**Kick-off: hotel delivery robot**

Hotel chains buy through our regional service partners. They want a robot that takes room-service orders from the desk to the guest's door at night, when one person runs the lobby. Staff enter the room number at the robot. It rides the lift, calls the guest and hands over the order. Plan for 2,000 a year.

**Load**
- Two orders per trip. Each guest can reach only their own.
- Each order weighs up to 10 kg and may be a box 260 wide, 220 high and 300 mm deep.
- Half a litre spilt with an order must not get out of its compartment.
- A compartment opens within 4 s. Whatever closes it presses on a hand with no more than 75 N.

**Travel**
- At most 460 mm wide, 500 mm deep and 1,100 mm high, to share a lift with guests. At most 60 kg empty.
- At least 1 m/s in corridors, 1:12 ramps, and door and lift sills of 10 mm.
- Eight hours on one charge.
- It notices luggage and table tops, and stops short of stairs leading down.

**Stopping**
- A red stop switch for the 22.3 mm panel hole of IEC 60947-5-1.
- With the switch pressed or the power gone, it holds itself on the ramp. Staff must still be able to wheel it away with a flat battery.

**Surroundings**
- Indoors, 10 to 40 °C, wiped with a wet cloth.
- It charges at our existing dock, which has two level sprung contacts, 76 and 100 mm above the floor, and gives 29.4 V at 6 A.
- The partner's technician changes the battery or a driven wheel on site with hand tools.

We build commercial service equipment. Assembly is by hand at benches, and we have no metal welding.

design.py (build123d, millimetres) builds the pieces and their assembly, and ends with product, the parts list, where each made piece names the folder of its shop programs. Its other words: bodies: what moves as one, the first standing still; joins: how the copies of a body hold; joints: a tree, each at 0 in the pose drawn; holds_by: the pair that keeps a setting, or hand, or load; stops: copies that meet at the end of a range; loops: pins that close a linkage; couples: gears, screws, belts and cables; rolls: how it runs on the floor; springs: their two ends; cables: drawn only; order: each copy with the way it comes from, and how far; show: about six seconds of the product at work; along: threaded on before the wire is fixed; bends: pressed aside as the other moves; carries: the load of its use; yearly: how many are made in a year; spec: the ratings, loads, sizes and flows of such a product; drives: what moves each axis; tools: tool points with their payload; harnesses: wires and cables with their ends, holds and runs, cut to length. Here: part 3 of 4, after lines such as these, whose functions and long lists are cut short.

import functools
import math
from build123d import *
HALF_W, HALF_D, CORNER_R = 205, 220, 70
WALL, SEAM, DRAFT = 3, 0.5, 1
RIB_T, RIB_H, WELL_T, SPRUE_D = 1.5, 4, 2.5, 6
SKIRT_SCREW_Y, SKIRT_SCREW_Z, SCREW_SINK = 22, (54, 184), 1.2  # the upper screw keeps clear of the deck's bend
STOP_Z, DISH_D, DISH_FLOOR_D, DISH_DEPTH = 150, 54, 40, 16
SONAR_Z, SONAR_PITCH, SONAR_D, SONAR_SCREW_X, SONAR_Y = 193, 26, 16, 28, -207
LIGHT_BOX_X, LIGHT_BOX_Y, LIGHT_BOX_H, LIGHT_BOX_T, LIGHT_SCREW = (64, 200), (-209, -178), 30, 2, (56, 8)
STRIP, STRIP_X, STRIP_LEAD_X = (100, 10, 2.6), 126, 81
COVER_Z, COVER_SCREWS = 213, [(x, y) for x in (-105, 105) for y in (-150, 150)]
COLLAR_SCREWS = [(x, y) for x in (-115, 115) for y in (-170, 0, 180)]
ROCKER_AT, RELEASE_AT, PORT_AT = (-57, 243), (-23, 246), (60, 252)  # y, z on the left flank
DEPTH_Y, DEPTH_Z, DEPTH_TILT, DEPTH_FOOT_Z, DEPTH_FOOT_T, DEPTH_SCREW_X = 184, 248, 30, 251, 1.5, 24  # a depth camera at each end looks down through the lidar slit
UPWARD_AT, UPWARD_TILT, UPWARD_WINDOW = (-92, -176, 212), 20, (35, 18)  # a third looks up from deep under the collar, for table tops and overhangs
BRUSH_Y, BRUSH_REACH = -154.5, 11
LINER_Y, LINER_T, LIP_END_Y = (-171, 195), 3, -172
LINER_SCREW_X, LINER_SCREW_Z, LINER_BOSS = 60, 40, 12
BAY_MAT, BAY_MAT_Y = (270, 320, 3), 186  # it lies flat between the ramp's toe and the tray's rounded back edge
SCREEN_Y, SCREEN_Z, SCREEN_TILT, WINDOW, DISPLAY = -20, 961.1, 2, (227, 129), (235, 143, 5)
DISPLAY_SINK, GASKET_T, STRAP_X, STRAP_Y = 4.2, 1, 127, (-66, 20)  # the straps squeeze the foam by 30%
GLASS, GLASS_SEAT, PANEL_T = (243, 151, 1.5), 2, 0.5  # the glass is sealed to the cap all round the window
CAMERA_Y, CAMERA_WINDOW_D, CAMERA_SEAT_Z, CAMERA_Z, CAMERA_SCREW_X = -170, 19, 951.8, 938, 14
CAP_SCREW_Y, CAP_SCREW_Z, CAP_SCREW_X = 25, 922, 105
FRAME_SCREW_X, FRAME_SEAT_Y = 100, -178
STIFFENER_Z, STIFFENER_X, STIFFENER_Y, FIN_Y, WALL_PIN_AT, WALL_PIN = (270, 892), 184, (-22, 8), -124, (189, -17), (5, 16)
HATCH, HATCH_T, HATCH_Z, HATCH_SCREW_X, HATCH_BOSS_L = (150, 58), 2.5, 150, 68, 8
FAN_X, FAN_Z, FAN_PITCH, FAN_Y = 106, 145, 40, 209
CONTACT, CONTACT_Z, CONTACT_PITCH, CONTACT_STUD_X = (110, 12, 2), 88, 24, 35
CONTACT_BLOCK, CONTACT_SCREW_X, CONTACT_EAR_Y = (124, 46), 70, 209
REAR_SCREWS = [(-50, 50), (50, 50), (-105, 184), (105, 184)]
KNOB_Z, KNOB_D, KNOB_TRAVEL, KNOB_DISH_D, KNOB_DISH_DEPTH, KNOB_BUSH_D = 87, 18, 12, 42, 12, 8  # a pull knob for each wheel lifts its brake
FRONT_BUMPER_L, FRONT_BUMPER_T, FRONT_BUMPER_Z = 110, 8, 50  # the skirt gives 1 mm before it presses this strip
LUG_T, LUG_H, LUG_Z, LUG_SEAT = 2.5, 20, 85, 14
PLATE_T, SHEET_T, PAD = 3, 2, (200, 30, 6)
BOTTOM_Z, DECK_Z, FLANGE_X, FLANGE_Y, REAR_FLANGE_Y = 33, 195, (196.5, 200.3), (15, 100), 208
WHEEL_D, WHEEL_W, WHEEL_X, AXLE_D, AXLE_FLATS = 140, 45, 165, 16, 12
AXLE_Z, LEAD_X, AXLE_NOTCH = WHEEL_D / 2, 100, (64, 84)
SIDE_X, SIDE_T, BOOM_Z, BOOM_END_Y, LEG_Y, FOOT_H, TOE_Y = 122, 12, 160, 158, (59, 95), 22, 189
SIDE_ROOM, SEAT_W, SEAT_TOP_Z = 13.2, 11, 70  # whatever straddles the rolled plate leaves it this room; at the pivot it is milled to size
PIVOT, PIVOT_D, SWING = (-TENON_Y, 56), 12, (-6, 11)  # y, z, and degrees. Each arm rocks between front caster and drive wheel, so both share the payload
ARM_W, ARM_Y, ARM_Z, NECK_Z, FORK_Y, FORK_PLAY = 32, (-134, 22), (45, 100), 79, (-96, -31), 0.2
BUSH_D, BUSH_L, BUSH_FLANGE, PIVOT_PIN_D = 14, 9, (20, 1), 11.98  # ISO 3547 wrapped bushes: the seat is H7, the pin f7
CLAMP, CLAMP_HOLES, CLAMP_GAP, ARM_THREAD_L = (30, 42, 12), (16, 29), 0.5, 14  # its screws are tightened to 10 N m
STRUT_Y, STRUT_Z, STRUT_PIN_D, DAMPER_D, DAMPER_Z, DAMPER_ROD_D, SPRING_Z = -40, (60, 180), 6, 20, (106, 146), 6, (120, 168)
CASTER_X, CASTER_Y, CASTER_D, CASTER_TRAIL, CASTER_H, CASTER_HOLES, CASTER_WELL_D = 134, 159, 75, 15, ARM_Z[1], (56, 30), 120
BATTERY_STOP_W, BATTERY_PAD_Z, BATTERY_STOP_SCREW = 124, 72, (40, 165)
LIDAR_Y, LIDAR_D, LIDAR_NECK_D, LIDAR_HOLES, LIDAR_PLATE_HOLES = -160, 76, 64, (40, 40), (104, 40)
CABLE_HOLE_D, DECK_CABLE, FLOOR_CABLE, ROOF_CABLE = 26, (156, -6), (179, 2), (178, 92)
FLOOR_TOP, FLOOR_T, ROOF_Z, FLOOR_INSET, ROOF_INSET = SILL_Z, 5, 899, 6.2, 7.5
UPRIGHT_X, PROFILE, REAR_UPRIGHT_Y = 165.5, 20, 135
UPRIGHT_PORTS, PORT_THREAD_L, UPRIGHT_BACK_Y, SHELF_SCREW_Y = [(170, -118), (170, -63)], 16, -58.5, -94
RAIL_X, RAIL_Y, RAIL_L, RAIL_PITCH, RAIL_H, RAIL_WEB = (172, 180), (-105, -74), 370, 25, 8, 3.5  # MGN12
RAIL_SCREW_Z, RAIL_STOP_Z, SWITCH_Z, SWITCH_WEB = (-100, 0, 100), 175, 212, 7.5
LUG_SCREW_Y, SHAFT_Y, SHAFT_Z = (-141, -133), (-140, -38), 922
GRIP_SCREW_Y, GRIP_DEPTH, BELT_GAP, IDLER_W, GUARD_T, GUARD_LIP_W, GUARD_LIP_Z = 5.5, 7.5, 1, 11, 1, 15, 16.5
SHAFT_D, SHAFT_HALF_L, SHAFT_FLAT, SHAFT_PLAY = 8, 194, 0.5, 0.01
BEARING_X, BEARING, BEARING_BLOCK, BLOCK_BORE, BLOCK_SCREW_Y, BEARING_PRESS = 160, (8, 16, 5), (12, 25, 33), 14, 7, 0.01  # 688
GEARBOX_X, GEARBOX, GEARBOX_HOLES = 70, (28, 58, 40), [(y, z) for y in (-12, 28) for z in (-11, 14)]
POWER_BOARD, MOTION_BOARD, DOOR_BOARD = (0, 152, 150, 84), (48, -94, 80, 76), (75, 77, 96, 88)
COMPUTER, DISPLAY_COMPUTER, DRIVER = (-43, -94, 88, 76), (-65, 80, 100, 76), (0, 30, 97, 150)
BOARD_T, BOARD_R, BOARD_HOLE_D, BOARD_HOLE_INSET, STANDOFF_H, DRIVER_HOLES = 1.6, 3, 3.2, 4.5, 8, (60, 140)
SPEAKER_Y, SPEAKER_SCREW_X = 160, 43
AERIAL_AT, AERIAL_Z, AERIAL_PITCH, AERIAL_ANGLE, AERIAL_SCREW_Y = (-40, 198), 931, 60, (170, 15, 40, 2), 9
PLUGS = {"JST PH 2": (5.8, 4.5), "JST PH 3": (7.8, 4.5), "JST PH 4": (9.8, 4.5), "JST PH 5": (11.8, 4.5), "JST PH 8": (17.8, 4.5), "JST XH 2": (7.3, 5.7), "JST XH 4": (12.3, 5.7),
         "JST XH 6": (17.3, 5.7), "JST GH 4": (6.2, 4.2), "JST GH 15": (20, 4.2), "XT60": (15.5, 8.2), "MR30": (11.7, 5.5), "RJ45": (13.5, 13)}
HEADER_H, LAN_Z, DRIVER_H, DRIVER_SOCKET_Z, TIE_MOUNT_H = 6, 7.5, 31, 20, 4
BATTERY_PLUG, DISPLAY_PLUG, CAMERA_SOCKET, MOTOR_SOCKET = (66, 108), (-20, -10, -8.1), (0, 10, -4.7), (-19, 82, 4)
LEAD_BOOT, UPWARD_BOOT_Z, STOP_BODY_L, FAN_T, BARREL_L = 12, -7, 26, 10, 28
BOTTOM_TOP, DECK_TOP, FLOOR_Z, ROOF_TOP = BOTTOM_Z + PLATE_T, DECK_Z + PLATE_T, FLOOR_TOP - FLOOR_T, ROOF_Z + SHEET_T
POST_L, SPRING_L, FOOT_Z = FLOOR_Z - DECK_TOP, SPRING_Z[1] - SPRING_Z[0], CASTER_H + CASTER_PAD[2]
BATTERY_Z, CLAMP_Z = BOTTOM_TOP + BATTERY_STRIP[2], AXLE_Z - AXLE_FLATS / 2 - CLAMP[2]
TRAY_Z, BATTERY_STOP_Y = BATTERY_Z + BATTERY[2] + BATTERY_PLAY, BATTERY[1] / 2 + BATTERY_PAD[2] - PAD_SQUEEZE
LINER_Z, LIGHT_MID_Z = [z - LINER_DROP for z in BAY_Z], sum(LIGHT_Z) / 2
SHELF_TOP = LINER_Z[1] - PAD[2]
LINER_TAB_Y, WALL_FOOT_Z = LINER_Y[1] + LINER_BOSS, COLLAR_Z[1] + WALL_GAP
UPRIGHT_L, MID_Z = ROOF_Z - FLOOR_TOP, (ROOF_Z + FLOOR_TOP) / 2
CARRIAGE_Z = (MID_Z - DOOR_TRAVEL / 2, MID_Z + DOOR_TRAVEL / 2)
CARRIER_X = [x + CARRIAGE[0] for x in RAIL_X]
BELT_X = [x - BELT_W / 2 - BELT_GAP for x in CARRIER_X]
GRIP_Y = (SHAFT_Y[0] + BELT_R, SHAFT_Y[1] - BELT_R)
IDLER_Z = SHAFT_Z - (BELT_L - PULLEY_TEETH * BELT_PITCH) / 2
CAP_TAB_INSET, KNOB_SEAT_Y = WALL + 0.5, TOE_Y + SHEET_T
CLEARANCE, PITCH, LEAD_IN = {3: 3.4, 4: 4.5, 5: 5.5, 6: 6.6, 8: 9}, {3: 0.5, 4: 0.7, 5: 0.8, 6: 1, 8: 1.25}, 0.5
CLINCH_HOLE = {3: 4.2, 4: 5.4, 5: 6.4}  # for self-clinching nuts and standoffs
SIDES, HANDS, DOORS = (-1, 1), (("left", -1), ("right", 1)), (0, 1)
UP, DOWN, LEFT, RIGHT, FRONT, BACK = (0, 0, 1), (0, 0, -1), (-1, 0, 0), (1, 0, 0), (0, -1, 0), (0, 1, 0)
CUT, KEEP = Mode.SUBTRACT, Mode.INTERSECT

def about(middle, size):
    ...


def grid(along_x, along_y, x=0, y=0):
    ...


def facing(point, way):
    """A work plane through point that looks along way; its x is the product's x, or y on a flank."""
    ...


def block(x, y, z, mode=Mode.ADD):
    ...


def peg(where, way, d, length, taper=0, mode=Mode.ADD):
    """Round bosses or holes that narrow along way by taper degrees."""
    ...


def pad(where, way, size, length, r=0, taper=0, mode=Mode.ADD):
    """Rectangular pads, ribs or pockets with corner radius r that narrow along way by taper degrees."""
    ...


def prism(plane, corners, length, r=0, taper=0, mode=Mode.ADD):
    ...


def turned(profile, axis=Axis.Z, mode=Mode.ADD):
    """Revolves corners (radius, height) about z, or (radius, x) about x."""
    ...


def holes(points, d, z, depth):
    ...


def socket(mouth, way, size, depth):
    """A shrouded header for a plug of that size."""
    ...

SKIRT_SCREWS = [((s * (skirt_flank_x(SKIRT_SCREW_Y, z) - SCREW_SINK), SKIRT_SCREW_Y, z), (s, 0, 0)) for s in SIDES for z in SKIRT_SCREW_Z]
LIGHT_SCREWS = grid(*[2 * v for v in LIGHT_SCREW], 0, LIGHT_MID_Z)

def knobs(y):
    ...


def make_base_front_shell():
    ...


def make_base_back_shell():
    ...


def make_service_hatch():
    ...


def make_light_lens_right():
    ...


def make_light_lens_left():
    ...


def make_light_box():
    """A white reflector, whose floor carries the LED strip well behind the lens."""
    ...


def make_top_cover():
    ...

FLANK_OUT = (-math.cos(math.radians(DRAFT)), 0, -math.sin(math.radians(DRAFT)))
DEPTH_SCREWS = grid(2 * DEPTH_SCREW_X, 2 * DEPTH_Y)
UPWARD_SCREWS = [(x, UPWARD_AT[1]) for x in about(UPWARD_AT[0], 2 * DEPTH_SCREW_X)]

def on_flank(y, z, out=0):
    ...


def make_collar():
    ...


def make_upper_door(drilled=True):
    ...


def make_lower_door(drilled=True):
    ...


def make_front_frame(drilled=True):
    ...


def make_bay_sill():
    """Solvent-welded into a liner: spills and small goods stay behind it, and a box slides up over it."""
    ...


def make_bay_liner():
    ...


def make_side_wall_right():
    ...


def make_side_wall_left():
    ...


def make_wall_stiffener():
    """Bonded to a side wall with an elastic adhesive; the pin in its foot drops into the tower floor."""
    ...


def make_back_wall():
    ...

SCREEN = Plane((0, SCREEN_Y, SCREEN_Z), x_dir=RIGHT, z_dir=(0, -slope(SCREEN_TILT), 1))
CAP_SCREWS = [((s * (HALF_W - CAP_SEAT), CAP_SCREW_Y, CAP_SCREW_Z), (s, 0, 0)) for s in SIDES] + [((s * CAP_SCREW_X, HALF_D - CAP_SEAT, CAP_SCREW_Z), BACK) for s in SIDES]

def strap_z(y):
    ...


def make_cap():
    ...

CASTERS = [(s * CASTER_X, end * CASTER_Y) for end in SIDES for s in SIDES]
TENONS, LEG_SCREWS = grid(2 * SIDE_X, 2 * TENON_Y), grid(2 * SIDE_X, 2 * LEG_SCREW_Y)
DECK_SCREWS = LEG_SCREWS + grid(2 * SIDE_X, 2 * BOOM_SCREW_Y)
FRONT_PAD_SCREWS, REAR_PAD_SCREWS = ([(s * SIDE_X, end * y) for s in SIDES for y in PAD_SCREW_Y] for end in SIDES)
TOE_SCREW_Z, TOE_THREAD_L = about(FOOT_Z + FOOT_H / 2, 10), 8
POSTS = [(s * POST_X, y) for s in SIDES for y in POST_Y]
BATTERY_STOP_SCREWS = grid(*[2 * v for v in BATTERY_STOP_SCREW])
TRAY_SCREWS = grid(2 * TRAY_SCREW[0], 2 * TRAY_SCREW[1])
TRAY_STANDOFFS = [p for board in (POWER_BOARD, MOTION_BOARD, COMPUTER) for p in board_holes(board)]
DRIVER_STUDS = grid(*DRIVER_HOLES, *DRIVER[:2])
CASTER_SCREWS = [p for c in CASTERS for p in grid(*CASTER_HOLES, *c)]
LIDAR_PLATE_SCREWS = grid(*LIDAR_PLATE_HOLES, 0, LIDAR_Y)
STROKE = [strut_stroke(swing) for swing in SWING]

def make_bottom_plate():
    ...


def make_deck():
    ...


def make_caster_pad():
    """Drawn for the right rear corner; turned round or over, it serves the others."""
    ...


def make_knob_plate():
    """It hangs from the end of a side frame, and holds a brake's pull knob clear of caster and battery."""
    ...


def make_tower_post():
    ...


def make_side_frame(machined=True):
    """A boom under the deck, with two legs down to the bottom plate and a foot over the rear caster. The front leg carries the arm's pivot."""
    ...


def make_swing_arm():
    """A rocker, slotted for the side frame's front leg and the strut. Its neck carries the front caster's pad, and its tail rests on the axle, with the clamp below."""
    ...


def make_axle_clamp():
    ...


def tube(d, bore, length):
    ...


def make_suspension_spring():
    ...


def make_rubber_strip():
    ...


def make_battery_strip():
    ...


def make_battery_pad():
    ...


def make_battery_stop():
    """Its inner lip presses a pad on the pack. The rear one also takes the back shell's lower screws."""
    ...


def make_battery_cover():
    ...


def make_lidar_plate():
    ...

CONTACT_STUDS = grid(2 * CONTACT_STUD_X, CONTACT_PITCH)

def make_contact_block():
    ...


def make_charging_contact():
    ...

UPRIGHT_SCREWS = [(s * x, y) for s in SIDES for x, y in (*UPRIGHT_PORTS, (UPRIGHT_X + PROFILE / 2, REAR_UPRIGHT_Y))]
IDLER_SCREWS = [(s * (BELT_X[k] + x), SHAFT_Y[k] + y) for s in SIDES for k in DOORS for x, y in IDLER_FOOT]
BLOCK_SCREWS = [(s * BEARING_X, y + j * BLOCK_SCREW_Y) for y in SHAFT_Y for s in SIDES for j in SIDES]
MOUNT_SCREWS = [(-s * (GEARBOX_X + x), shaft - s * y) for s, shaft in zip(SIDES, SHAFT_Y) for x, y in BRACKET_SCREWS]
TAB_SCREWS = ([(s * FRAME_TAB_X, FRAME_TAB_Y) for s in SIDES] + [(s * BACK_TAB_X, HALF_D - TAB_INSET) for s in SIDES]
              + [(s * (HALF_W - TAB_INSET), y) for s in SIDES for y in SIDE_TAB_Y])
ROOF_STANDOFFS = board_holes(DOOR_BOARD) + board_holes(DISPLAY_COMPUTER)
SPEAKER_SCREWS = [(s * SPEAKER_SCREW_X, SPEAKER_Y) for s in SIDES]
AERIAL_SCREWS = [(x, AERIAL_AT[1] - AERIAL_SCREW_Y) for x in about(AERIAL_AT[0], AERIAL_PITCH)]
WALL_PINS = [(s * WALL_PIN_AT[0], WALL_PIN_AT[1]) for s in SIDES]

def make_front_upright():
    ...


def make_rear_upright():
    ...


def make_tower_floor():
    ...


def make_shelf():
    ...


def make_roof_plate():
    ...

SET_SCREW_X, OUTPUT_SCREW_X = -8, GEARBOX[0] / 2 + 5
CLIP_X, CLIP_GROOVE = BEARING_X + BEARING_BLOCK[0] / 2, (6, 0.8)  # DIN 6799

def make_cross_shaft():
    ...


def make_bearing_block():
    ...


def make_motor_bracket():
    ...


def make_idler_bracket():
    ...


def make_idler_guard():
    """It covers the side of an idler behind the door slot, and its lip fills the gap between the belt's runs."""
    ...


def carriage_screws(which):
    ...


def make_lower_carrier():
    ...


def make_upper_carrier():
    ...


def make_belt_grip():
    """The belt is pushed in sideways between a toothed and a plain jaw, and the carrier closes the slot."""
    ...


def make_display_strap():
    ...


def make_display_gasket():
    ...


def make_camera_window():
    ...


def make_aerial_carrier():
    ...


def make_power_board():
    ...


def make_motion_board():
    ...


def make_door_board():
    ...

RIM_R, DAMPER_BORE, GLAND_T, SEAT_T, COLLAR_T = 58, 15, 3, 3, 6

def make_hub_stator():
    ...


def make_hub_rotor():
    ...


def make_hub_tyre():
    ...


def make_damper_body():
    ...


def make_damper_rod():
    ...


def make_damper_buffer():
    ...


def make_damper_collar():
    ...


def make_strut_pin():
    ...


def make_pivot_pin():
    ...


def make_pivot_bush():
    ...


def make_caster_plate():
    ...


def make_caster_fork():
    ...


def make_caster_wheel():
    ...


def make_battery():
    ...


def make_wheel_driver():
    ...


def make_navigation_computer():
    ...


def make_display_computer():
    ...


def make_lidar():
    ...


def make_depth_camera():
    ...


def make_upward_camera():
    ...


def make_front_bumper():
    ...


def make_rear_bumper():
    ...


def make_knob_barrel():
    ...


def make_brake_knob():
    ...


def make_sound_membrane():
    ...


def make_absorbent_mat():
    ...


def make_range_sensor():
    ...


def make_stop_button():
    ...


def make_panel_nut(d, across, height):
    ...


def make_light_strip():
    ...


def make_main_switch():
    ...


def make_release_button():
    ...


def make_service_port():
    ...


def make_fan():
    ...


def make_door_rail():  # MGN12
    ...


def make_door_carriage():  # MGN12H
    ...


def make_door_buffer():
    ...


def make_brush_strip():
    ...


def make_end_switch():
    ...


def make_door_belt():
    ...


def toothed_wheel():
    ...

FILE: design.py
def make_door_pulley():
    with BuildPart() as pulley:
        toothed_wheel()
        peg((SET_SCREW_X - 3.5, 0, 0), RIGHT, 16, 7)
        peg((-12, 0, 0), RIGHT, SHAFT_D + 0.02, 20, mode=CUT)
        peg((SET_SCREW_X, 0, 0), UP, 4, 9, mode=CUT)
    return pulley.part


def make_idler_wheel():
    with BuildPart() as wheel:
        toothed_wheel()
        peg((-6, 0, 0), RIGHT, 8.1, 12, mode=CUT)
    return wheel.part


def make_idler_hub():
    w = IDLER_W / 2
    with BuildPart() as hub:
        turned([(2.55, -w), (5, -w), (5, -4.6), (4, -4.6), (4, 4.6), (5, 4.6), (5, w), (2.55, w)], Axis.X)
    return hub.part


def make_door_motor():
    with BuildPart() as motor:
        pad((-GEARBOX[0] / 2, (GEARBOX[1] - GEARBOX[2]) / 2, 0), RIGHT, GEARBOX[1:], GEARBOX[0], 4)
        peg((0, GEARBOX[1] - GEARBOX[2] / 2 - 4, 4), BACK, 27.6, 42)
        peg((0, 76, 4), BACK, 25, 13)
        socket(MOTOR_SOCKET, LEFT, PLUGS["JST XH 6"][::-1], 9)
        peg((-GEARBOX[0] / 2, 0, 0), RIGHT, 12.1, GEARBOX[0], mode=CUT)
        peg([(-GEARBOX[0] / 2, y, z) for y, z in GEARBOX_HOLES], RIGHT, 4, 8, mode=CUT)
    return motor.part


def make_door_motor_output():
    w = GEARBOX[0] / 2
    with BuildPart() as output:
        turned([(SHAFT_D / 2 + 0.01, -w), (6, -w), (6, w + 0.1), (8, w + 0.1), (8, w + 10), (SHAFT_D / 2 + 0.01, w + 10)], Axis.X)
        peg((OUTPUT_SCREW_X, 0, 0), UP, 4, 9, mode=CUT)
    return output.part


def make_display():
    with BuildPart() as display:
        pad((0, 0, 0), DOWN, DISPLAY[:2], DISPLAY[2], 1)
        pad((0, 0, 0), DOWN, [v - 1 for v in WINDOW], PANEL_T, 1, mode=CUT)
        socket(DISPLAY_PLUG, BACK, PLUGS["JST GH 15"], HEADER_H)
    return display.part


def make_display_panel():
    with BuildPart() as panel:
        pad((0, 0, 0), DOWN, [v - 4 for v in WINDOW], PANEL_T, 1)
    return panel.part


def make_touch_glass():
    with BuildPart() as glass:
        pad((0, 0, 0), UP, GLASS[:2], GLASS[2], 2)
    return glass.part


def make_camera():
    with BuildPart() as camera:
        pad((0, 0, 0), DOWN, (2 * CAMERA_SCREW_X + 6, 26), BOARD_T, 2)
        pad((0, 0, 0), UP, (15, 15), 4)
        peg((0, 0, 0), UP, 13, 13)
        holes([(s * CAMERA_SCREW_X, 0) for s in SIDES], 2.4, 0, -BOARD_T)
        socket(CAMERA_SOCKET, BACK, PLUGS["JST GH 4"], HEADER_H)
    return camera.part


def make_speaker():
    with BuildPart() as speaker:
        pad((0, 0, 0), UP, (72, 40), 22, 5)
        pad((0, 0, 0), UP, (2 * SPEAKER_SCREW_X + 10, 12), WELL_T, 4)
        peg((0, 0, 22), DOWN, 34, 3, 70, CUT)
        holes([(s * SPEAKER_SCREW_X, 0) for s in SIDES], CLEARANCE[3], 0, WELL_T)
    return speaker.part


def make_aerial():
    with BuildPart() as film:
        pad((0, 0, 0), UP, (45, 12), 1, 1)
    return film.part


def make_display_pad():
    with BuildPart() as foot:
        peg((0, 0, 0), DOWN, 10, 3, 15)
    return foot.part


def make_grommet(t):
    r = CABLE_HOLE_D / 2
    with BuildPart() as grommet:
        turned([(r - 2, -1.5), (r + 2, -1.5), (r + 2, 0), (r, 0), (r, t), (r + 2, t), (r + 2, t + 1.5), (r - 2, t + 1.5)])
    return grommet.part


def make_tie_mount():
    with BuildPart() as mount:
        pad((0, 0, 0), UP, (12.5, 12.5), 1, 1.5)
        pad((0, 0, 0), UP, (9, 5), TIE_MOUNT_H)
        pad((0, 0, 1), UP, (4.5, 5), 1.8, mode=CUT)
    return mount.part


def make_lock_nut():  # ISO 7040 M5
    with BuildPart() as nut:
        add(make_panel_nut(5, 8, 4.7))
        turned([(2.5, 4.7), (3.75, 4.7), (3.2, 6.2), (2.5, 6.2)])
    return nut.part


def make_slot_nut():
    with BuildPart() as nut:
        half = [(2.9, -0.4), (2.9, -1.8), (5, -1.8), (5, -3.2), (3, -5.2)]
        prism(Plane.XZ.offset(-5), [*half, *[(-x, z) for x, z in half[::-1]]], 10)
        holes([(0, 0)], 4, 0, -6)
    return nut.part


def make_shaft_clip(groove, d):  # DIN 6799
    with BuildPart() as clip:
        add(tube(d, groove, 0.7))
        block((0, d), about(0, 0.87 * groove), (0, 1), CUT)
    return clip.part


@functools.cache
def make_clinch_nut(d):
    shank, (r, high) = CLINCH_HOLE[d] / 2, {3: (3.15, 1.5), 4: (3.95, 2), 5: (4.35, 2)}[d]
    with BuildPart() as nut:
        turned([(d / 2, -0.9), (shank, -0.9), (shank, 0), (r, 0), (r, high), (d / 2, high)])
    return nut.part


def make_stud(length):
    with BuildPart() as stud:
        peg((0, 0, 0), UP, 4, length)
        chamfer(stud.edges().group_by(Axis.Z)[-1], 0.45)
    return stud.part


def hex_socket(z, across, depth):
    with BuildSketch(Plane.XY.offset(z)) as key:
        RegularPolygon(across / 2, 6, major_radius=False)
    extrude(key.sketch, -depth, mode=CUT)


def make_set_screw(d, length):  # ISO 4026
    with BuildPart() as screw:
        turned([(0, -length), (0.38 * d, -length), (d / 2, 0.12 * d - length), (d / 2, 0), (0, 0)])
        hex_socket(0, d / 2, d / 2)
    return screw.part


@functools.cache
def make_button_screw(d, length):  # ISO 7380
    r, high, key = {3: (2.85, 1.65, 2), 4: (3.8, 2.2, 2.5), 5: (4.75, 2.75, 3), 6: (5.25, 3.3, 4), 8: (7, 4.4, 5)}[d]
    with BuildPart() as screw:
        turned([(0, -length), (0.4 * d, -length), (d / 2, 0.1 * d - length), (d / 2, 0), (r, 0), (r, 0.15 * high), (0.9 * r, 0.4 * high), (0.62 * key, high), (0, high)])
        hex_socket(high, key, 0.6 * high)
    return screw.part


@functools.cache
def make_cap_screw(d, length):  # ISO 4762
    r, key = {3: (2.75, 2.5), 6: (5, 5)}[d]
    with BuildPart() as screw:
        turned([(0, -length), (0.4 * d, -length), (d / 2, 0.1 * d - length), (d / 2, 0), (r, 0), (r, 0.9 * d), (0.9 * r, d), (0, d)])
        hex_socket(d, key, 0.55 * d)
    return screw.part


@functools.cache
def make_tapping_screw(d, length):
    with BuildPart() as screw:
        turned([(0, -length), (0.1 * d, -length), (d / 2, 0.8 * d - length), (d / 2, 0), (0.95 * d, 0), (0.95 * d, 0.48 * d), (0.62 * d, 0.83 * d), (0, 0.83 * d)])
        for size in ((d, 0.2 * d), (0.2 * d, d)):
            pad((0, 0, 0.4 * d), UP, size, d, mode=CUT)
    return screw.part


# Places

def at(point, way=UP):
    return facing(point, way).location


def level(points, z, way=UP):
    return [at((x, y, z), way) for x, y in points]


def flanks(x, points, out=1):
    """Places at points (y, z) on the left, then on the right, that look outward (or inward)."""
    return [at((s * x, y, z), (s * out, 0, 0)) for s in SIDES for y, z in points]


def flipped(s, x, y, z):
    """A piece drawn for the right side serves the left upside down."""
    return Location((s * x, y, z), (0, 0 if s > 0 else 180, 0))


def swung(s, x, y, z):
    """A piece drawn for the right side serves the left back to front."""
    return Location((s * x, y, z), (0, 0, 0 if s > 0 else 180))


def on_rails(lift, heights, pairs):
    return [at((s * (RAIL_X[k] + lift), RAIL_Y[k], MID_Z + z), (s, 0, 0)) for k, s in pairs for z in heights]


GUIDES = [(k, s) for k in DOORS for s in SIDES]
DRIVEN = [(0, 1), (1, -1)]  # each door, and the side that has its motor and end switches
LUGS = [[(LUG_SCREW_Y[k], z) for z in about(CARRIAGE_Z[k], 2 * LUG_Z)] for k in DOORS]
STOP_SEAT_Y = -HALF_D + DISH_DEPTH
CONTACT_PLACES = [(x, CONTACT_Z + z) for x, z in CONTACT_STUDS]
LINER_STRIP_Y = (-140, 5, 150)
AERIALS = [facing((AERIAL_AT[0] + k * AERIAL_PITCH, AERIAL_AT[1] - AERIAL_ANGLE[3], AERIAL_Z), FRONT) for k in (-1, 0, 1)]
STRUTS, STRUT_PINS = [(s * SIDE_X, STRUT_Y) for s in SIDES], [(STRUT_Y, z) for z in STRUT_Z]
DECK_WAYS = {  # ties under the deck, from the boards out to the plugs at which the tower parts from the base
    "switch": [(-100, 130, RIGHT), (-184, 96, BACK)], "trunk": [(100, 128, RIGHT), (172, 96, BACK)], "network": [(-96, 70, BACK), (-140, 114, RIGHT)],
    "service": [(-78, -110, RIGHT), (-174, -96, BACK)], "cameras": [(24, -104, RIGHT), (100, -120, RIGHT), (174, -96, BACK)],
}
TIES = {  # tie mounts: what each is stuck to, where, the way it looks, and the way the cable runs
    **{f"{side} lead": ("Battery cover-1", (s * 82, 0, TRAY_Z + SHEET_T), UP, BACK) for side, s in HANDS},
    **{f"{name} {end}": ("Wheel driver-1", (x, y, TRAY_Z + SHEET_T + DRIVER_H), UP, BACK) for name, x in (("supply", -28), ("link", -2)) for end, y in (("front", -15), ("back", 70))},
    **{f"{name} deck {k}": ("Deck-1", (x, y, DECK_Z), DOWN, along) for name, way in DECK_WAYS.items() for k, (x, y, along) in enumerate(way)},
    **{f"{side} post {k}": (f"Rear upright-{i + 1}", (s * (UPRIGHT_X + PROFILE / 2), REAR_UPRIGHT_Y - PROFILE / 2, z), FRONT, UP)
       for i, (side, s) in enumerate(HANDS) for k, z in enumerate(range(405, 846, 110))},
    **{f"{side} upright {k}": (f"Front upright-{i + 1}", (s * 172, UPRIGHT_BACK_Y, z), BACK, UP) for i, (side, s) in enumerate(HANDS) for k, z in enumerate(range(380, 861, 120))},
    **{f"{side} ceiling": ("Roof plate-1", (s * 174, 25, ROOF_Z), DOWN, BACK) for side, s in HANDS},
    **{f"{name} motor {k}": ("Roof plate-1", (x, y, ROOF_TOP), UP, BACK) for name, x in (("lower", 16), ("upper", -4)) for k, y in enumerate((-22, 8))},
    **{f"roof {k}": ("Roof plate-1", (x, 129, ROOF_TOP), UP, RIGHT) for k, x in enumerate((-130, 0, 140))},
    "skirt": ("Base front shell-1", (0, WALL - HALF_D, 95), BACK, UP),
}

if __name__ == "__main__":
    button, tapping, clinch = make_button_screw, make_tapping_screw, make_clinch_nut
    side_frame, caster_pad, post, battery_stop, battery_pad = make_side_frame(), make_caster_pad(), make_tower_post(), make_battery_stop(), make_battery_pad()
    caster_plate, caster_fork, caster_wheel = make_caster_plate(), make_caster_fork(), make_caster_wheel()
    arm, axle_clamp, bush, pivot_pin, spring = make_swing_arm(), make_axle_clamp(), make_pivot_bush(), make_pivot_pin(), make_suspension_spring()
    damper_body, damper_rod, damper_buffer, damper_collar = make_damper_body(), make_damper_rod(), make_damper_buffer(), make_damper_collar()
    strut_pin, strut_clip, pivot_screw = make_strut_pin(), make_shaft_clip(4, 9), make_set_screw(5, 6)
    stator, rotor, tyre, floor_camera = make_hub_stator(), make_hub_rotor(), make_hub_tyre(), make_depth_camera()
    knob_plate, barrel, knob, knob_nut = make_knob_plate(), make_knob_barrel(), make_brake_knob(), make_panel_nut(KNOB_BUSH_D, 11, 3)
    bay_sill, stiffener, wall_pin, guard = make_bay_sill(), make_wall_stiffener(), tube(WALL_PIN[0], 3, WALL_PIN[1]), make_idler_guard()
    reflector, light_strip = make_light_box(), make_light_strip()
    front_upright, rear_upright, liner, strip = make_front_upright(), make_rear_upright(), make_bay_liner(), make_rubber_strip()
    bay_mat = make_absorbent_mat()

    rail, carriage, buffer, switch, grip = make_door_rail(), make_door_carriage(), make_door_buffer(), make_end_switch(), make_belt_grip()
    lower_carrier, upper_carrier, belt, pulley = make_lower_carrier(), make_upper_carrier(), make_door_belt(), make_door_pulley()
    idler_bracket, idler_wheel, idler_hub, brush = make_idler_bracket(), make_idler_wheel(), make_idler_hub(), make_brush_strip()
    shaft, housing, clip, set_screw = make_cross_shaft(), make_bearing_block(), make_shaft_clip(CLIP_GROOVE[0], 12), make_set_screw(4, 5)
    inner_ring, outer_ring = tube(10.6, BEARING[0], BEARING[2]), tube(BEARING[1], 11, BEARING[2])
    motor_bracket, motor, output = make_motor_bracket(), make_door_motor(), make_door_motor_output()
    contact, strap, display_pad, aerial, tie_mount = make_charging_contact(), make_display_strap(), make_display_pad(), make_aerial(), make_tie_mount()
    standoff, slot_nut, m4_nut, m5_nut = tube(CLINCH_HOLE[3], 3, STANDOFF_H), make_slot_nut(), make_panel_nut(4, 7, 3.2), make_lock_nut()
    short_stud, long_stud, battery_strip = make_stud(10), make_stud(16), make_battery_strip()
    deck_grommet, floor_grommet, roof_grommet = make_grommet(PLATE_T), make_grommet(FLOOR_T), make_grommet(SHEET_T)
    bearings = [at((s * CLIP_X, SHAFT_Y[k], SHAFT_Z), (-s, 0, 0)) for k, s in GUIDES]
    idlers = [swung(s, BELT_X[k], SHAFT_Y[k], IDLER_Z) for k, s in GUIDES]
    gearboxes = [swung(s, GEARBOX_X, SHAFT_Y[k], SHAFT_Z) for k, s in DRIVEN]
    hubs = [flipped(s, WHEEL_X, 0, AXLE_Z) for s in SIDES]
    set_screw_z = SHAFT_Z + SHAFT_D / 2 - SHAFT_FLAT + 5
    assembly = Compound(children=[
        Location() * make_bottom_plate(),  # Bottom plate-1
        *[Pos(s * SIDE_X, 0, 0) * side_frame for s in SIDES],  # Side frame
        *[p * button(6, 16) for p in level(LEG_SCREWS, BOTTOM_Z, DOWN)],  # Side frame screw
        *[flipped(s, 0, 0, (CASTER_H + FOOT_Z) / 2) * Rot(90 - 90 * end, 0, 0) * caster_pad for end in SIDES for s in SIDES],  # Caster pad
        *[p * button(6, 20) for p in level(FRONT_PAD_SCREWS, FOOT_Z) + level(REAR_PAD_SCREWS, CASTER_H, DOWN)],  # Caster pad screw
        *[p * caster_plate for p in level(CASTERS, 0)],  # Caster plate
        *[p * caster_fork for p in level(CASTERS, 0)],  # Caster fork
        *[Pos(x, y + CASTER_TRAIL, CASTER_D / 2) * caster_wheel for x, y in CASTERS],  # Caster wheel
        *[p * button(5, 10) for p in level(CASTER_SCREWS, CASTER_H - 2.5, DOWN)],  # Caster screw
        *[Pos(s * SIDE_X, 0, 0) * arm for s in SIDES],  # Swing arm
        *[at((s * SIDE_X + j * (SEAT_W + FORK_PLAY) / 2, *PIVOT), (j, 0, 0)) * bush for s in SIDES for j in SIDES],  # Pivot bush
        *[p * pivot_pin for p in flanks(SIDE_X - ARM_W / 2, [PIVOT])],  # Pivot pin
        *[at((s * SIDE_X, PIVOT[0], PIVOT[1] - PIVOT_PIN_D / 2 - 6), DOWN) * pivot_screw for s in SIDES],  # Pivot set screw
        *[p * stator for p in hubs],  # Hub stator
        *[p * rotor for p in hubs],  # Hub rotor
        *[p * tyre for p in hubs],  # Hub tyre
        *[Pos(s * SIDE_X, 0, CLAMP_Z) * axle_clamp for s in SIDES],  # Axle clamp
        *[p * make_cap_screw(6, 25) for s in SIDES for p in level(grid(*CLAMP_HOLES, s * SIDE_X), CLAMP_Z, DOWN)],  # Clamp screw
        *[p * damper_body for p in level(STRUTS, 0)],  # Damper body
        *[p * damper_rod for p in level(STRUTS, 0)],  # Damper rod
        *[p * damper_buffer for p in level(STRUTS, DAMPER_Z[1] + STROKE[1])],  # Damper buffer
        *[p * damper_collar for p in level(STRUTS, SPRING_Z[0])],  # Damper collar
        *[p * spring for p in level(STRUTS, SPRING_Z[0])],  # Suspension spring
        *[p * strut_pin for p in flanks(SIDE_X + ARM_W / 2, STRUT_PINS)],  # Strut pin
        *[p * strut_clip for p in flanks(SIDE_X - ARM_W / 2 - 0.22, STRUT_PINS, -1)],  # Strut clip
        *[swung(s, 0, TOE_Y + SHEET_T / 2, 0) * knob_plate for s in SIDES],  # Knob plate
        *[at((s * SIDE_X, KNOB_SEAT_Y, z), BACK) * button(4, 8) for s in SIDES for z in TOE_SCREW_Z],  # Knob plate screw
        *[at(point, BACK) * barrel for point in knobs(KNOB_SEAT_Y)],  # Knob barrel
        *[at(point, BACK) * knob for point in knobs(KNOB_SEAT_Y)],  # Brake knob
        *[at(point, FRONT) * knob_nut for point in knobs(TOE_Y)],  # Knob nut
        *[Pos(s * 55, 0, BOTTOM_TOP) * battery_strip for s in SIDES],  # Battery strip
        Pos(0, 0, BATTERY_Z) * make_battery(),  # Battery-1
        *[swung(end, 0, 0, 0) * battery_stop for end in SIDES],  # Battery stop
        *[at((0, end * BATTERY_STOP_Y, BATTERY_PAD_Z), (0, -end, 0)) * battery_pad for end in SIDES],  # Battery pad
        *[p * clinch(5) for p in level(BATTERY_STOP_SCREWS, BOTTOM_Z, DOWN)],  # Battery stop clinch nut
        *[p * button(5, 8) for p in level(BATTERY_STOP_SCREWS, BOTTOM_TOP + SHEET_T)],  # Battery stop screw
        at((0, -REAR_FLANGE_Y, FRONT_BUMPER_Z), FRONT) * make_front_bumper(),  # Front bumper-1
        Location() * make_battery_cover(),  # Battery cover-1
        *[p * clinch(5) for p in level(TRAY_SCREWS, BOTTOM_TOP + SHEET_T)],  # Battery cover clinch nut
        *[p * button(5, 8) for p in level(TRAY_SCREWS, BOTTOM_Z, DOWN)],  # Battery cover screw
        *[p * standoff for p in level(TRAY_STANDOFFS, TRAY_Z) + level(ROOF_STANDOFFS, ROOF_Z)],  # Standoff
        *[p * short_stud for p in level(DRIVER_STUDS, TRAY_Z)],  # Driver stud
        Pos(*DRIVER[:2], TRAY_Z + SHEET_T) * make_wheel_driver(),  # Wheel driver-1
        *[p * m4_nut for p in level(DRIVER_STUDS, TRAY_Z + SHEET_T + 3)],  # Driver nut
        Pos(*POWER_BOARD[:2], TRAY_Z + STANDOFF_H) * make_power_board(),  # Power board-1
        Pos(*MOTION_BOARD[:2], TRAY_Z + STANDOFF_H) * make_motion_board(),  # Motion board-1
        Pos(*COMPUTER[:2], TRAY_Z + STANDOFF_H) * make_navigation_computer(),  # Navigation computer-1
        *[p * button(3, 6) for points, z in ((TRAY_STANDOFFS, TRAY_Z), (ROOF_STANDOFFS, ROOF_Z)) for p in level(points, z + STANDOFF_H + BOARD_T)],  # Board screw
        Location() * make_deck(),  # Deck-1
        *[p * clinch(4) for p in level(COVER_SCREWS, DECK_Z, DOWN) + level(LIDAR_PLATE_SCREWS, DECK_TOP)],  # Deck clinch nut
        *[p * clinch(4) for x, z in zip(FLANGE_X, SKIRT_SCREW_Z) for p in flanks(x - PLATE_T, [(SKIRT_SCREW_Y, z)], -1)],  # Flank clinch nut
        *[at((x, REAR_FLANGE_Y - t, z), FRONT) * clinch(4) for t, pair in ((SHEET_T, REAR_SCREWS[:2]), (PLATE_T, REAR_SCREWS[2:])) for x, z in pair],  # Rear clinch nut
        *[p * button(6, 16) for p in level(DECK_SCREWS, DECK_TOP)],  # Deck screw
        *[p * post for p in level(POSTS, DECK_TOP)],  # Tower post
        *[p * button(8, 16) for p in level(POSTS, DECK_Z, DOWN) + level(POSTS, FLOOR_TOP)],  # Post screw
        *[Pos(s * DECK_CABLE[0], DECK_CABLE[1], DECK_Z) * deck_grommet for s in SIDES],  # Deck grommet
        *[Pos(s * FLOOR_CABLE[0], FLOOR_CABLE[1], FLOOR_Z) * floor_grommet for s in SIDES],  # Floor grommet
        Pos(0, LIDAR_Y, DECK_Z - SHEET_T) * make_lidar_plate(),  # Lidar plate-1
        Pos(0, LIDAR_Y, DECK_Z) * make_lidar(),  # Lidar-1
        *[p * button(3, 6) for p in level(grid(*LIDAR_HOLES, 0, LIDAR_Y), DECK_Z - SHEET_T, DOWN)],  # Lidar screw
        *[p * button(4, 8) for p in level(LIDAR_PLATE_SCREWS, DECK_Z - SHEET_T, DOWN)],  # Lidar plate screw
        *[p * clinch(3) for p in level(UPWARD_SCREWS, DECK_Z, DOWN)],  # Camera clinch nut
        Pos(*UPWARD_AT) * make_upward_camera(),  # Upward camera-1
        *[p * button(3, 8) for p in level(UPWARD_SCREWS, DECK_TOP + DEPTH_FOOT_T)],  # Upward camera screw
        Location() * make_top_cover(),  # Top cover-1
        *[p * button(4, 8) for p in level(COVER_SCREWS, DECK_TOP + WELL_T)],  # Top cover screw
        Location() * make_collar(),  # Collar-1
        at(on_flank(*ROCKER_AT), FLANK_OUT) * make_main_switch(),  # Main switch-1
        at(on_flank(*RELEASE_AT), FLANK_OUT) * make_release_button(),  # Release button-1
        at(on_flank(*RELEASE_AT, -WALL - 2), FLANK_OUT) * make_panel_nut(12, 14, 2),  # Release button nut-1
        at(on_flank(*PORT_AT), FLANK_OUT) * make_service_port(),  # Service port-1
        *[swung(-end, 0, end * DEPTH_Y, DEPTH_Z) * floor_camera for end in SIDES],  # Depth camera
        *[p * tapping(2.9, 6.5) for p in level(DEPTH_SCREWS, DEPTH_FOOT_Z + DEPTH_FOOT_T)],  # Depth camera screw
        *[p * tapping(2.9, 13) for p in level(COLLAR_SCREWS, FLOOR_TOP)],  # Collar screw
        Location() * make_tower_floor(),  # Tower floor-1
        *[flipped(s, 0, 0, MID_Z) * front_upright for s in SIDES],  # Front upright
        *[Pos(s * (UPRIGHT_X + PROFILE / 2), REAR_UPRIGHT_Y, MID_Z) * rear_upright for s in SIDES],  # Rear upright
        *[p * button(5, 16) for p in level(UPRIGHT_SCREWS, FLOOR_Z, DOWN) + level(UPRIGHT_SCREWS, ROOF_TOP)],  # Upright screw
        *[p * slot_nut for p in flanks(UPRIGHT_X, [(REAR_UPRIGHT_Y, MID_Z)], -1)],  # Slot nut
        Location() * make_shelf(),  # Shelf-1
        *[p * button(4, 8) for p in flanks(UPRIGHT_X - SHEET_T, [(SHELF_SCREW_Y, MID_Z)], -1)],  # Shelf front screw
        *[p * button(4, 6) for p in flanks(UPRIGHT_X - SHEET_T, [(REAR_UPRIGHT_Y, MID_Z)], -1)],  # Shelf rear screw
        *[Pos(0, y, z) * strip for z in (FLOOR_TOP, SHELF_TOP) for y in LINER_STRIP_Y],  # Rubber strip
        Location() * make_roof_plate(),  # Roof plate-1
        *[Pos(s * ROOF_CABLE[0], ROOF_CABLE[1], ROOF_Z) * roof_grommet for s in SIDES],  # Roof grommet
        *[at((s * FRAME_SCREW_X, FRAME_SEAT_Y + SHEET_T, MID_Z), BACK) * clinch(3) for s in SIDES],  # Shelf clinch nut
        *[p * clinch(3) for p in level(TAB_SCREWS + SPEAKER_SCREWS + AERIAL_SCREWS, ROOF_Z, DOWN)],  # Roof clinch nut
        *[p * clinch(3) for p in flanks(HALF_W - CAP_TAB_INSET - SHEET_T, [(CAP_SCREW_Y, CAP_SCREW_Z)], -1)],  # Cap clinch nut
        *[at((s * CAP_SCREW_X, HALF_D - CAP_TAB_INSET - SHEET_T, CAP_SCREW_Z), FRONT) * clinch(3) for s in SIDES],  # Cap clinch nut
        *[flipped(s, RAIL_X[k], RAIL_Y[k], MID_Z) * rail for k, s in GUIDES],  # Door rail
        *[flipped(s, RAIL_X[k], RAIL_Y[k], CARRIAGE_Z[k]) * carriage for k, s in GUIDES],  # Door carriage
        *[p * make_cap_screw(3, 8) for p in on_rails(RAIL_WEB, RAIL_SCREW_Z, GUIDES)],  # Rail screw
        *[p * buffer for p in on_rails(RAIL_H, (-RAIL_STOP_Z, RAIL_STOP_Z), GUIDES)],  # Door buffer
        *[p * button(3, 16) for p in on_rails(RAIL_H + 2.5, (-RAIL_STOP_Z, RAIL_STOP_Z), GUIDES)],  # Buffer screw
        *[flipped(s, RAIL_X[k], RAIL_Y[k], MID_Z + end * SWITCH_Z) * Rot(0 if s == end else 180, 0, 0) * switch for k, s in DRIVEN for end in SIDES],  # End switch
        *[p * button(3, 12) for p in on_rails(SWITCH_WEB, (-SWITCH_Z, SWITCH_Z), DRIVEN)],  # End switch screw
        *[p * idler_bracket for p in idlers],  # Idler bracket
        *[p * button(4, 8) for p in level(IDLER_SCREWS, FLOOR_TOP + SHEET_T)],  # Idler bracket screw
        *[p * idler_hub for p in idlers],  # Idler hub
        *[p * idler_wheel for p in idlers],  # Idler wheel
        *[p * guard for p in idlers[:2]],  # Idler guard
        *[p * at((IDLER_W / 2 + (1 - k) * GUARD_T, 0, 0), RIGHT) * button(5, 22) for p, (k, _) in zip(idlers, GUIDES)],  # Idler screw
        *[p * at((-IDLER_W / 2 - SHEET_T, 0, 0), LEFT) * m5_nut for p in idlers],  # Idler nut
        *[swung(s, BEARING_X, SHAFT_Y[k], SHAFT_Z) * housing for k, s in GUIDES],  # Bearing block
        *[p * button(4, 10) for p in level(BLOCK_SCREWS, ROOF_Z, DOWN)],  # Bearing block screw
        *[p * outer_ring for p in bearings],  # Bearing outer ring
        *[p * inner_ring for p in bearings],  # Bearing inner ring
        *[swung(s, 0, SHAFT_Y[k], SHAFT_Z) * shaft for k, s in DRIVEN],  # Cross shaft
        *[at((s * (CLIP_X + 0.05), SHAFT_Y[k], SHAFT_Z), (s, 0, 0)) * clip for k, s in GUIDES],  # Shaft clip
        *[swung(s, BELT_X[k], SHAFT_Y[k], SHAFT_Z) * pulley for k, s in GUIDES],  # Door pulley
        *[Pos(s * (BELT_X[k] + SET_SCREW_X), SHAFT_Y[k], set_screw_z) * set_screw for k, s in GUIDES],  # Pulley set screw
        *[Pos(s * BELT_X[k], SHAFT_Y[k], SHAFT_Z) * belt for k, s in GUIDES],  # Door belt
        *[p * motor_bracket for p in gearboxes],  # Motor bracket
        *[p * clinch(4) for p in level(MOUNT_SCREWS, ROOF_Z, DOWN)],  # Motor clinch nut
        *[p * button(4, 6) for p in level(MOUNT_SCREWS, ROOF_TOP + SHEET_T)],  # Motor bracket screw
        *[p * motor for p in gearboxes],  # Door motor
        *[p * output for p in gearboxes],  # Door motor output
        *[Pos(s * (GEARBOX_X + OUTPUT_SCREW_X), SHAFT_Y[k], set_screw_z) * set_screw for k, s in DRIVEN],  # Output set screw
        *[p * at((-GEARBOX[0] / 2 - SHEET_T, y, z), LEFT) * button(4, 8) for p in gearboxes for y, z in GEARBOX_HOLES],  # Door motor screw
        *[flipped(s, CARRIER_X[k], GRIP_Y[k], CARRIAGE_Z[k]) * Rot(180 * k, 0, 0) * grip for k, s in GUIDES],  # Belt grip
        *[flipped(s, CARRIER_X[0], 0, CARRIAGE_Z[0]) * lower_carrier for s in SIDES],  # Lower carrier
        *[flipped(s, CARRIER_X[1], 0, CARRIAGE_Z[1]) * upper_carrier for s in SIDES],  # Upper carrier
        *[p * clinch(3) for k in DOORS for p in flanks(CARRIER_X[k], LUGS[k], -1)],  # Carrier clinch nut
        *[p * button(3, 5) for k in DOORS for p in flanks(CARRIER_X[k] + SHEET_T, [(y, CARRIAGE_Z[k] + z) for y, z in carriage_screws(k)])],  # Carriage screw
        *[p * tapping(2.9, 9.5) for k in DOORS for p in flanks(CARRIER_X[k] + SHEET_T, [(GRIP_Y[k] + j * GRIP_SCREW_Y, CARRIAGE_Z[k]) for j in SIDES])],  # Belt grip screw
        *[Pos(0, LINER_Y[0], z) * liner for z in LINER_Z],  # Bay liner
        *[Pos(0, LINER_Y[0], z) * bay_sill for z in LINER_Z],  # Bay sill
        *[Pos(0, LINER_Y[0] + BAY_MAT_Y, z + LINER_T) * bay_mat for z in LINER_Z],  # Absorbent mat
        *[at((s * LINER_SCREW_X, LINER_TAB_Y + FLOOR_T, LINER_Z[0] + LINER_SCREW_Z), BACK) * tapping(2.9, 13) for s in SIDES],  # Lower liner screw
        *[at((s * LINER_SCREW_X, LINER_TAB_Y + SHEET_T, LINER_Z[1] + LINER_SCREW_Z), BACK) * tapping(2.9, 9.5) for s in SIDES],  # Upper liner screw
        Location() * make_front_frame(),  # Front frame-1
        *[at((s * FRAME_SCREW_X, FRAME_SEAT_Y - WELL_T, MID_Z), FRONT) * button(3, 8) for s in SIDES],  # Front frame screw
        Location() * make_lower_door(),  # Lower door-1
        Location() * make_upper_door(),  # Upper door-1
        *[p * button(3, 6) for k in DOORS for p in flanks(CARRIER_X[k] + SHEET_T + LUG_T, LUGS[k])],  # Door screw
        Location() * make_back_wall(),  # Back wall-1
        Location() * make_side_wall_left(),  # Side wall left-1
        Location() * make_side_wall_right(),  # Side wall right-1
        *[flipped(s, 0, 0, sum(STIFFENER_Z) / 2) * stiffener for s in SIDES],  # Wall stiffener
        *[p * wall_pin for p in level(WALL_PINS, FLOOR_Z + 1)],  # Wall pin
        *[swung(s, HALF_W - WALL, BRUSH_Y, 0) * brush for s in SIDES],  # Brush strip
        *[p * button(3, 8) for p in level(TAB_SCREWS, ROOF_TOP + WELL_T)],  # Wall screw
        Pos(*DOOR_BOARD[:2], ROOF_Z + STANDOFF_H) * make_door_board(),  # Door board-1
        Pos(*DISPLAY_COMPUTER[:2], ROOF_Z + STANDOFF_H) * make_display_computer(),  # Display computer-1
        Pos(0, SPEAKER_Y, ROOF_TOP) * make_speaker(),  # Speaker-1
        *[p * button(3, 8) for p in level(SPEAKER_SCREWS, ROOF_TOP + WELL_T)],  # Speaker screw
        Location() * make_base_front_shell(),  # Base front shell-1
        *[at(seat, way) * button(4, 8) for seat, way in SKIRT_SCREWS],  # Front shell screw
        Location() * make_light_lens_left(),  # Light lens left-1
        Location() * make_light_lens_right(),  # Light lens right-1
        *[flipped(s, 0, 0, LIGHT_MID_Z) * reflector for s in SIDES],  # Light box
        *[at((s * STRIP_X, LIGHT_BOX_Y[1] - LIGHT_BOX_T, LIGHT_MID_Z), FRONT) * light_strip for s in SIDES],  # Light strip
        *[at((x, LIGHT_BOX_Y[0] + WELL_T, z), BACK) * tapping(2.9, 9.5) for x, z in LIGHT_SCREWS],  # Light box screw
        at((0, STOP_SEAT_Y, STOP_Z), FRONT) * make_stop_button(),  # Stop button-1
        at((0, STOP_SEAT_Y + WALL, STOP_Z), BACK) * make_panel_nut(22, 26, 4),  # Stop button nut-1
        Pos(0, SONAR_Y, SONAR_Z) * make_range_sensor(),  # Range sensor-1
        *[at((s * SONAR_SCREW_X, SONAR_Y + BOARD_T, SONAR_Z), BACK) * tapping(2.9, 9.5) for s in SIDES],  # Range sensor screw
        Location() * make_base_back_shell(),  # Base back shell-1
        *[at((x, REAR_FLANGE_Y + WELL_T, z), BACK) * button(4, 8) for x, z in REAR_SCREWS],  # Back shell screw
        Location() * make_rear_bumper(),  # Rear bumper-1
        at((0, HALF_D - HATCH_T, HATCH_Z), BACK) * make_service_hatch(),  # Service hatch-1
        *[at((s * HATCH_SCREW_X, HALF_D, HATCH_Z), BACK) * tapping(2.9, 9.5) for s in SIDES],  # Hatch screw
        at((-FAN_X, FAN_Y, FAN_Z), FRONT) * make_fan(),  # Fan-1
        *[at((x, FAN_Y - FAN_T, z), FRONT) * tapping(2.9, 16) for x, z in grid(FAN_PITCH, FAN_PITCH, -FAN_X, FAN_Z)],  # Fan screw
        at((0, CONTACT_EAR_Y - WELL_T, CONTACT_Z), BACK) * make_contact_block(),  # Contact block-1
        *[at((s * CONTACT_SCREW_X, CONTACT_EAR_Y - WELL_T, CONTACT_Z), FRONT) * tapping(2.9, 9.5) for s in SIDES],  # Contact block screw
        *[at((0, HALF_D, z), BACK) * contact for z in about(CONTACT_Z, CONTACT_PITCH)],  # Charging contact
        *[at((x, HALF_D + CONTACT[2], z), FRONT) * long_stud for x, z in CONTACT_PLACES],  # Contact stud
        *[at((x, HALF_D - WELL_T, z), FRONT) * m4_nut for x, z in CONTACT_PLACES],  # Contact nut
        *[at((x, HALF_D - WELL_T - 4, z), FRONT) * m4_nut for x, z in CONTACT_PLACES[:2]],  # Terminal nut
        Location() * make_cap(),  # Cap-1
        Location() * make_sound_membrane(),  # Sound membrane-1
        *[at(seat, way) * button(3, 6) for seat, way in CAP_SCREWS],  # Cap screw
        SCREEN.offset(GLASS[2] - DISPLAY_SINK).location * make_display_gasket(),  # Display gasket-1
        SCREEN.offset(-DISPLAY_SINK).location * make_display(),  # Display-1
        SCREEN.offset(-DISPLAY_SINK).location * make_display_panel(),  # Display panel-1
        SCREEN.offset(-DISPLAY_SINK).location * make_touch_glass(),  # Touch glass-1
        *[Pos(0, y, strap_z(y) - SHEET_T) * strap for y in STRAP_Y],  # Display strap
        *[at((s * (STRAP_X - 22), y, strap_z(y)), DOWN) * display_pad for y in STRAP_Y for s in SIDES],  # Display pad
        *[at((s * STRAP_X, y, strap_z(y) - SHEET_T), DOWN) * tapping(2.9, 8) for y in STRAP_Y for s in SIDES],  # Display strap screw
        Pos(0, CAMERA_Y, CAMERA_Z) * make_camera(),  # Camera-1
        *[at((s * CAMERA_SCREW_X, CAMERA_Y, CAMERA_Z - BOARD_T), DOWN) * tapping(2.2, 6.5) for s in SIDES],  # Camera screw
        Pos(0, CAMERA_Y, CAMERA_SEAT_Z) * make_camera_window(),  # Camera window-1
        Location((*AERIAL_AT, ROOF_TOP), (0, 0, 180)) * make_aerial_carrier(),  # Aerial carrier-1
        *[p * button(3, 8) for p in level(AERIAL_SCREWS, ROOF_TOP + AERIAL_ANGLE[3])],  # Aerial carrier screw
        *[plane.location * aerial for plane in AERIALS],  # Aerial
        *[Plane(point, x_dir=along, z_dir=way).location * tie_mount for _, point, way, along in TIES.values()],  # Tie mount
    ])


# Parts list

def copies(name, first, last=None):
    """Copies 1 to first, or first to last."""
    return [f"{name}-{k}" for k in (range(first, last + 1) if last else range(1, first + 1))]


def share(index, **counts):
    """The copies that go to one of several like sub-assemblies."""
    return [c for name, n in counts.items() for c in copies(name.replace("_", " "), index * n + 1, index * n + n)]


def made(material, finish, *names):
    return {name: {"folder": name.lower().replace(" ", "_"), "material": material, "finish": finish} for name in names}


def standard(size, *names):
    return {name: {"bought": size} for name in names}


def unit(name, material, finish, grams, threads=()):
    return {"bought": name, "material": material, "finish": finish, "grams": grams, **({"threads": list(threads)} if threads else {})}


def thread(d, start, way, length, male=False, pitch=None):
    return {"male": male, "d": d, "pitch": pitch or PITCH[d], "from": start, "to": Vector(start) + Vector(way) * length}


def put(what, way, travel=40):
    return {"put": [what] if isinstance(what, str) else what, "from": way, "travel": travel}


def group(name, steps, way, travel):
    return [{"group": name, "steps": [{"put": steps[0]}, *steps[1:]]}, put("@" + name, way, travel)]


def both(name, count, first=1, inward=False, travel=40):
    """Two steps: count copies from the left, and as many from the right."""
    return [put(copies(name, first + i * count, first + i * count + count - 1), (-s if inward else s, 0, 0), travel) for i, s in enumerate(SIDES)]


WHITE, DARK, BLACK = "#f2f0ec plastic", "#37343b plastic", "black plastic"
HUB = "5.5 inch hub servo motor 24 V 150 W, 5 N m, 1024-line encoder, solid tyre, spring-applied brake 4 N m 24 V 5 W with hand release by cable"
CASTER = "plate swivel castor 75 mm, polyurethane wheel, ball bearings, 50 kg"
DAMPER = "oil damper for a coil-over strut, 125 between pins, stroke 13, 0.6 N s/mm, bushed eye and clevis, with bump rubber and M20 spring collar"
GUIDE = "miniature linear ball guide MGN12H, rail 370"
GEARMOTOR = "self-locking worm gear motor 24 V 15 W, 30:1, 100 rpm, 0.5 N m, hollow output 8 mm, Hall encoder"
IDLER = "toothed idler pulley HTD 3M 20 teeth on ball bearings, bore 5"
TOUCHSCREEN = "10.1 inch 1024 x 600 LCD with bonded touch glass, 5 V 3 W"
STOP = "emergency stop switch 22 mm, latching, two NC contacts, 24 V 2 A, with panel nut"
RELEASE = "push button 12 mm, momentary, 24 V 1 A, with panel nut"
KNOB = "self-locking pull knob for a Bowden cable, travel 12, with its own friction brake and panel nut"
DEPTH = "time-of-flight depth camera 70 x 35 degrees, 0.15 to 3 m, USB 5 V 1 W, with lead"
BUMPER = "self-adhesive safety edge with 8k2 end resistor and lead"

PIECES = {
    **made("ABS", WHITE, "Base front shell", "Base back shell", "Service hatch", "Top cover", "Collar", "Front frame", "Bay liner", "Bay sill",
           "Side wall left", "Side wall right", "Back wall", "Light box"),
    **made("PC-ABS", WHITE, "Cap"),
    **made("ABS", DARK, "Upper door", "Lower door"),
    **made("PC", "#9fdcff plastic", "Light lens left", "Light lens right"),
    **made("acrylic", "#1c1c20 plastic", "Camera window"),  # smoked, and clear to the camera
    **made("PA6-GF30", BLACK, "Belt grip", "Contact block"),
    **made("PVC", "white plastic", "Aerial carrier"),
    **made("rubber EPDM", "black rubber", "Rubber strip", "Battery strip"),
    **made("foam", "black rubber", "Display gasket", "Battery pad"),

    **made("mild steel S235", "black paint", "Bottom plate", "Side frame", "Caster pad", "Deck", "Tower floor"),
    **made("galvanised steel DX51D", "zinc steel", "Battery cover", "Battery stop", "Lidar plate", "Motor bracket", "Idler bracket", "Idler guard",
           "Lower carrier", "Upper carrier", "Display strap", "Knob plate"),
    **made("aluminium 5052-H32", "aluminium", "Shelf", "Roof plate"),
    **made("aluminium 6063-T6", "black anodised aluminium", "Front upright", "Rear upright"),
    **made("aluminium 6063-T6", "aluminium", "Wall stiffener"),
    **made("aluminium 6061-T6", "aluminium", "Swing arm", "Bearing block"),
    **made("steel C45", "zinc steel", "Axle clamp"),
    **made("free-cutting steel 11SMnPb30", "zinc steel", "Tower post"),
    **made("stainless steel 303", "stainless steel", "Cross shaft"),
    **made("spring steel", "blackened steel", "Suspension spring"),
    **made("brass C260", "nickel", "Charging contact"),
    **made("FR4", "#1d6b3c plastic", "Power board", "Motion board", "Door board"),
    "Hub stator": unit(HUB, "steel", "steel", 1850),
    "Hub rotor": unit(HUB, "aluminium", "aluminium", 1150),
    "Hub tyre": unit(HUB, "rubber", "black rubber", 300),
    "Caster plate": unit(CASTER, "steel", "zinc steel", 125),
    "Caster fork": unit(CASTER, "steel", "zinc steel", 120),
    "Caster wheel": unit(CASTER, "polyurethane", "dark grey plastic", 120),
    "Damper body": unit(DAMPER, "aluminium", "black anodised aluminium", 45, [thread(DAMPER_D, (0, 0, DAMPER_Z[0]), UP, 40, True, 1.5)]),
    "Damper rod": unit(DAMPER, "steel", "steel", 70),
    "Damper buffer": unit(DAMPER, "polyurethane", "#d9a520 plastic", 3),
    "Damper collar": unit(DAMPER, "aluminium", "aluminium", 9, [thread(DAMPER_D, (0, 0, -COLLAR_T), UP, COLLAR_T + SEAT_T, pitch=1.5)]),
    "Strut pin": unit("grooved clevis pin 6 x 32, hardened", "steel", "zinc steel", 8),
    "Pivot pin": unit("ground parallel pin 12 f7 x 32", "steel", "steel", 28),
    "Pivot bush": unit("self-lubricating flanged bush 12 x 14 x 9, PTFE on steel", "steel", "bronze", 4),
    "Wall pin": unit("spring pin ISO 8752 5 x 16", "steel", "blackened steel", 1.5),
    "Battery": unit("lithium-ion pack 7S7P 25.2 V 35 Ah, 20 A, with protection board, thermistor and XT60 socket", "plastic", "#1f6fd0 plastic", 5600),
    "Wheel driver": unit("dual hub servo driver 24 V, 2 x 15 A, CAN", "aluminium", "black paint", 420),
    "Navigation computer": unit("single-board computer 12 V 10 W with heat sink", "FR4", "#1d6b3c plastic", 130),
    "Display computer": unit("Android display board 12 V 6 W with heat sink, amplifier, Wi-Fi and 4G", "FR4", "#1d6b3c plastic", 130),
    "Lidar": unit("enclosed 360 degree lidar, 30 m, 5 V 2 W", "plastic", BLACK, 190, [thread(3, (x, y, 0), UP, 6) for x, y in grid(*LIDAR_HOLES)]),
    "Depth camera": unit(f"{DEPTH}, on a downward bracket", "plastic", WHITE, 15),
    "Upward camera": unit(f"{DEPTH}, on an upward bracket", "plastic", WHITE, 15),
    "Front bumper": unit(f"{BUMPER}, 8 x 8, 110 long", "rubber", "black rubber", 7),
    "Rear bumper": unit(f"{BUMPER}, 8 x 5, 430 long", "rubber", "light grey plastic", 18),
    "Knob barrel": unit(KNOB, "brass", "nickel", 7, [thread(KNOB_BUSH_D, (0, 0, 0), DOWN, 8, True, 0.75)]),
    "Brake knob": unit(KNOB, "steel", "#d9a520 plastic", 7),
    "Knob nut": unit(KNOB, "brass", "nickel", 1, [thread(KNOB_BUSH_D, (0, 0, 0), UP, 3, pitch=0.75)]),
    "Sound membrane": unit("self-adhesive acoustic vent, oil-repellent membrane on a polyester carrier, IP67, cut to size", "PET", "light grey plastic", 0.5),
    "Absorbent mat": unit("superabsorbent fleece mat 270 x 320 x 3, 7 l/m2, with removable tape", "PET", "light grey plastic", 35),
    "Range sensor": unit("ultrasonic range sensor module 5 V 15 mA", "FR4", "#2a2626 plastic", 12),
    "Stop button": unit(STOP, "plastic", "#b3241c plastic", 25, [thread(22, (0, 0, 0), DOWN, 12, True, 1)]),
    "Stop button nut": unit(STOP, "plastic", BLACK, 2, [thread(22, (0, 0, 0), UP, 4, pitch=1)]),
    "Release button": unit(RELEASE, "stainless steel", "stainless steel", 8, [thread(12, (0, 0, 0), DOWN, 10, True, 0.75)]),
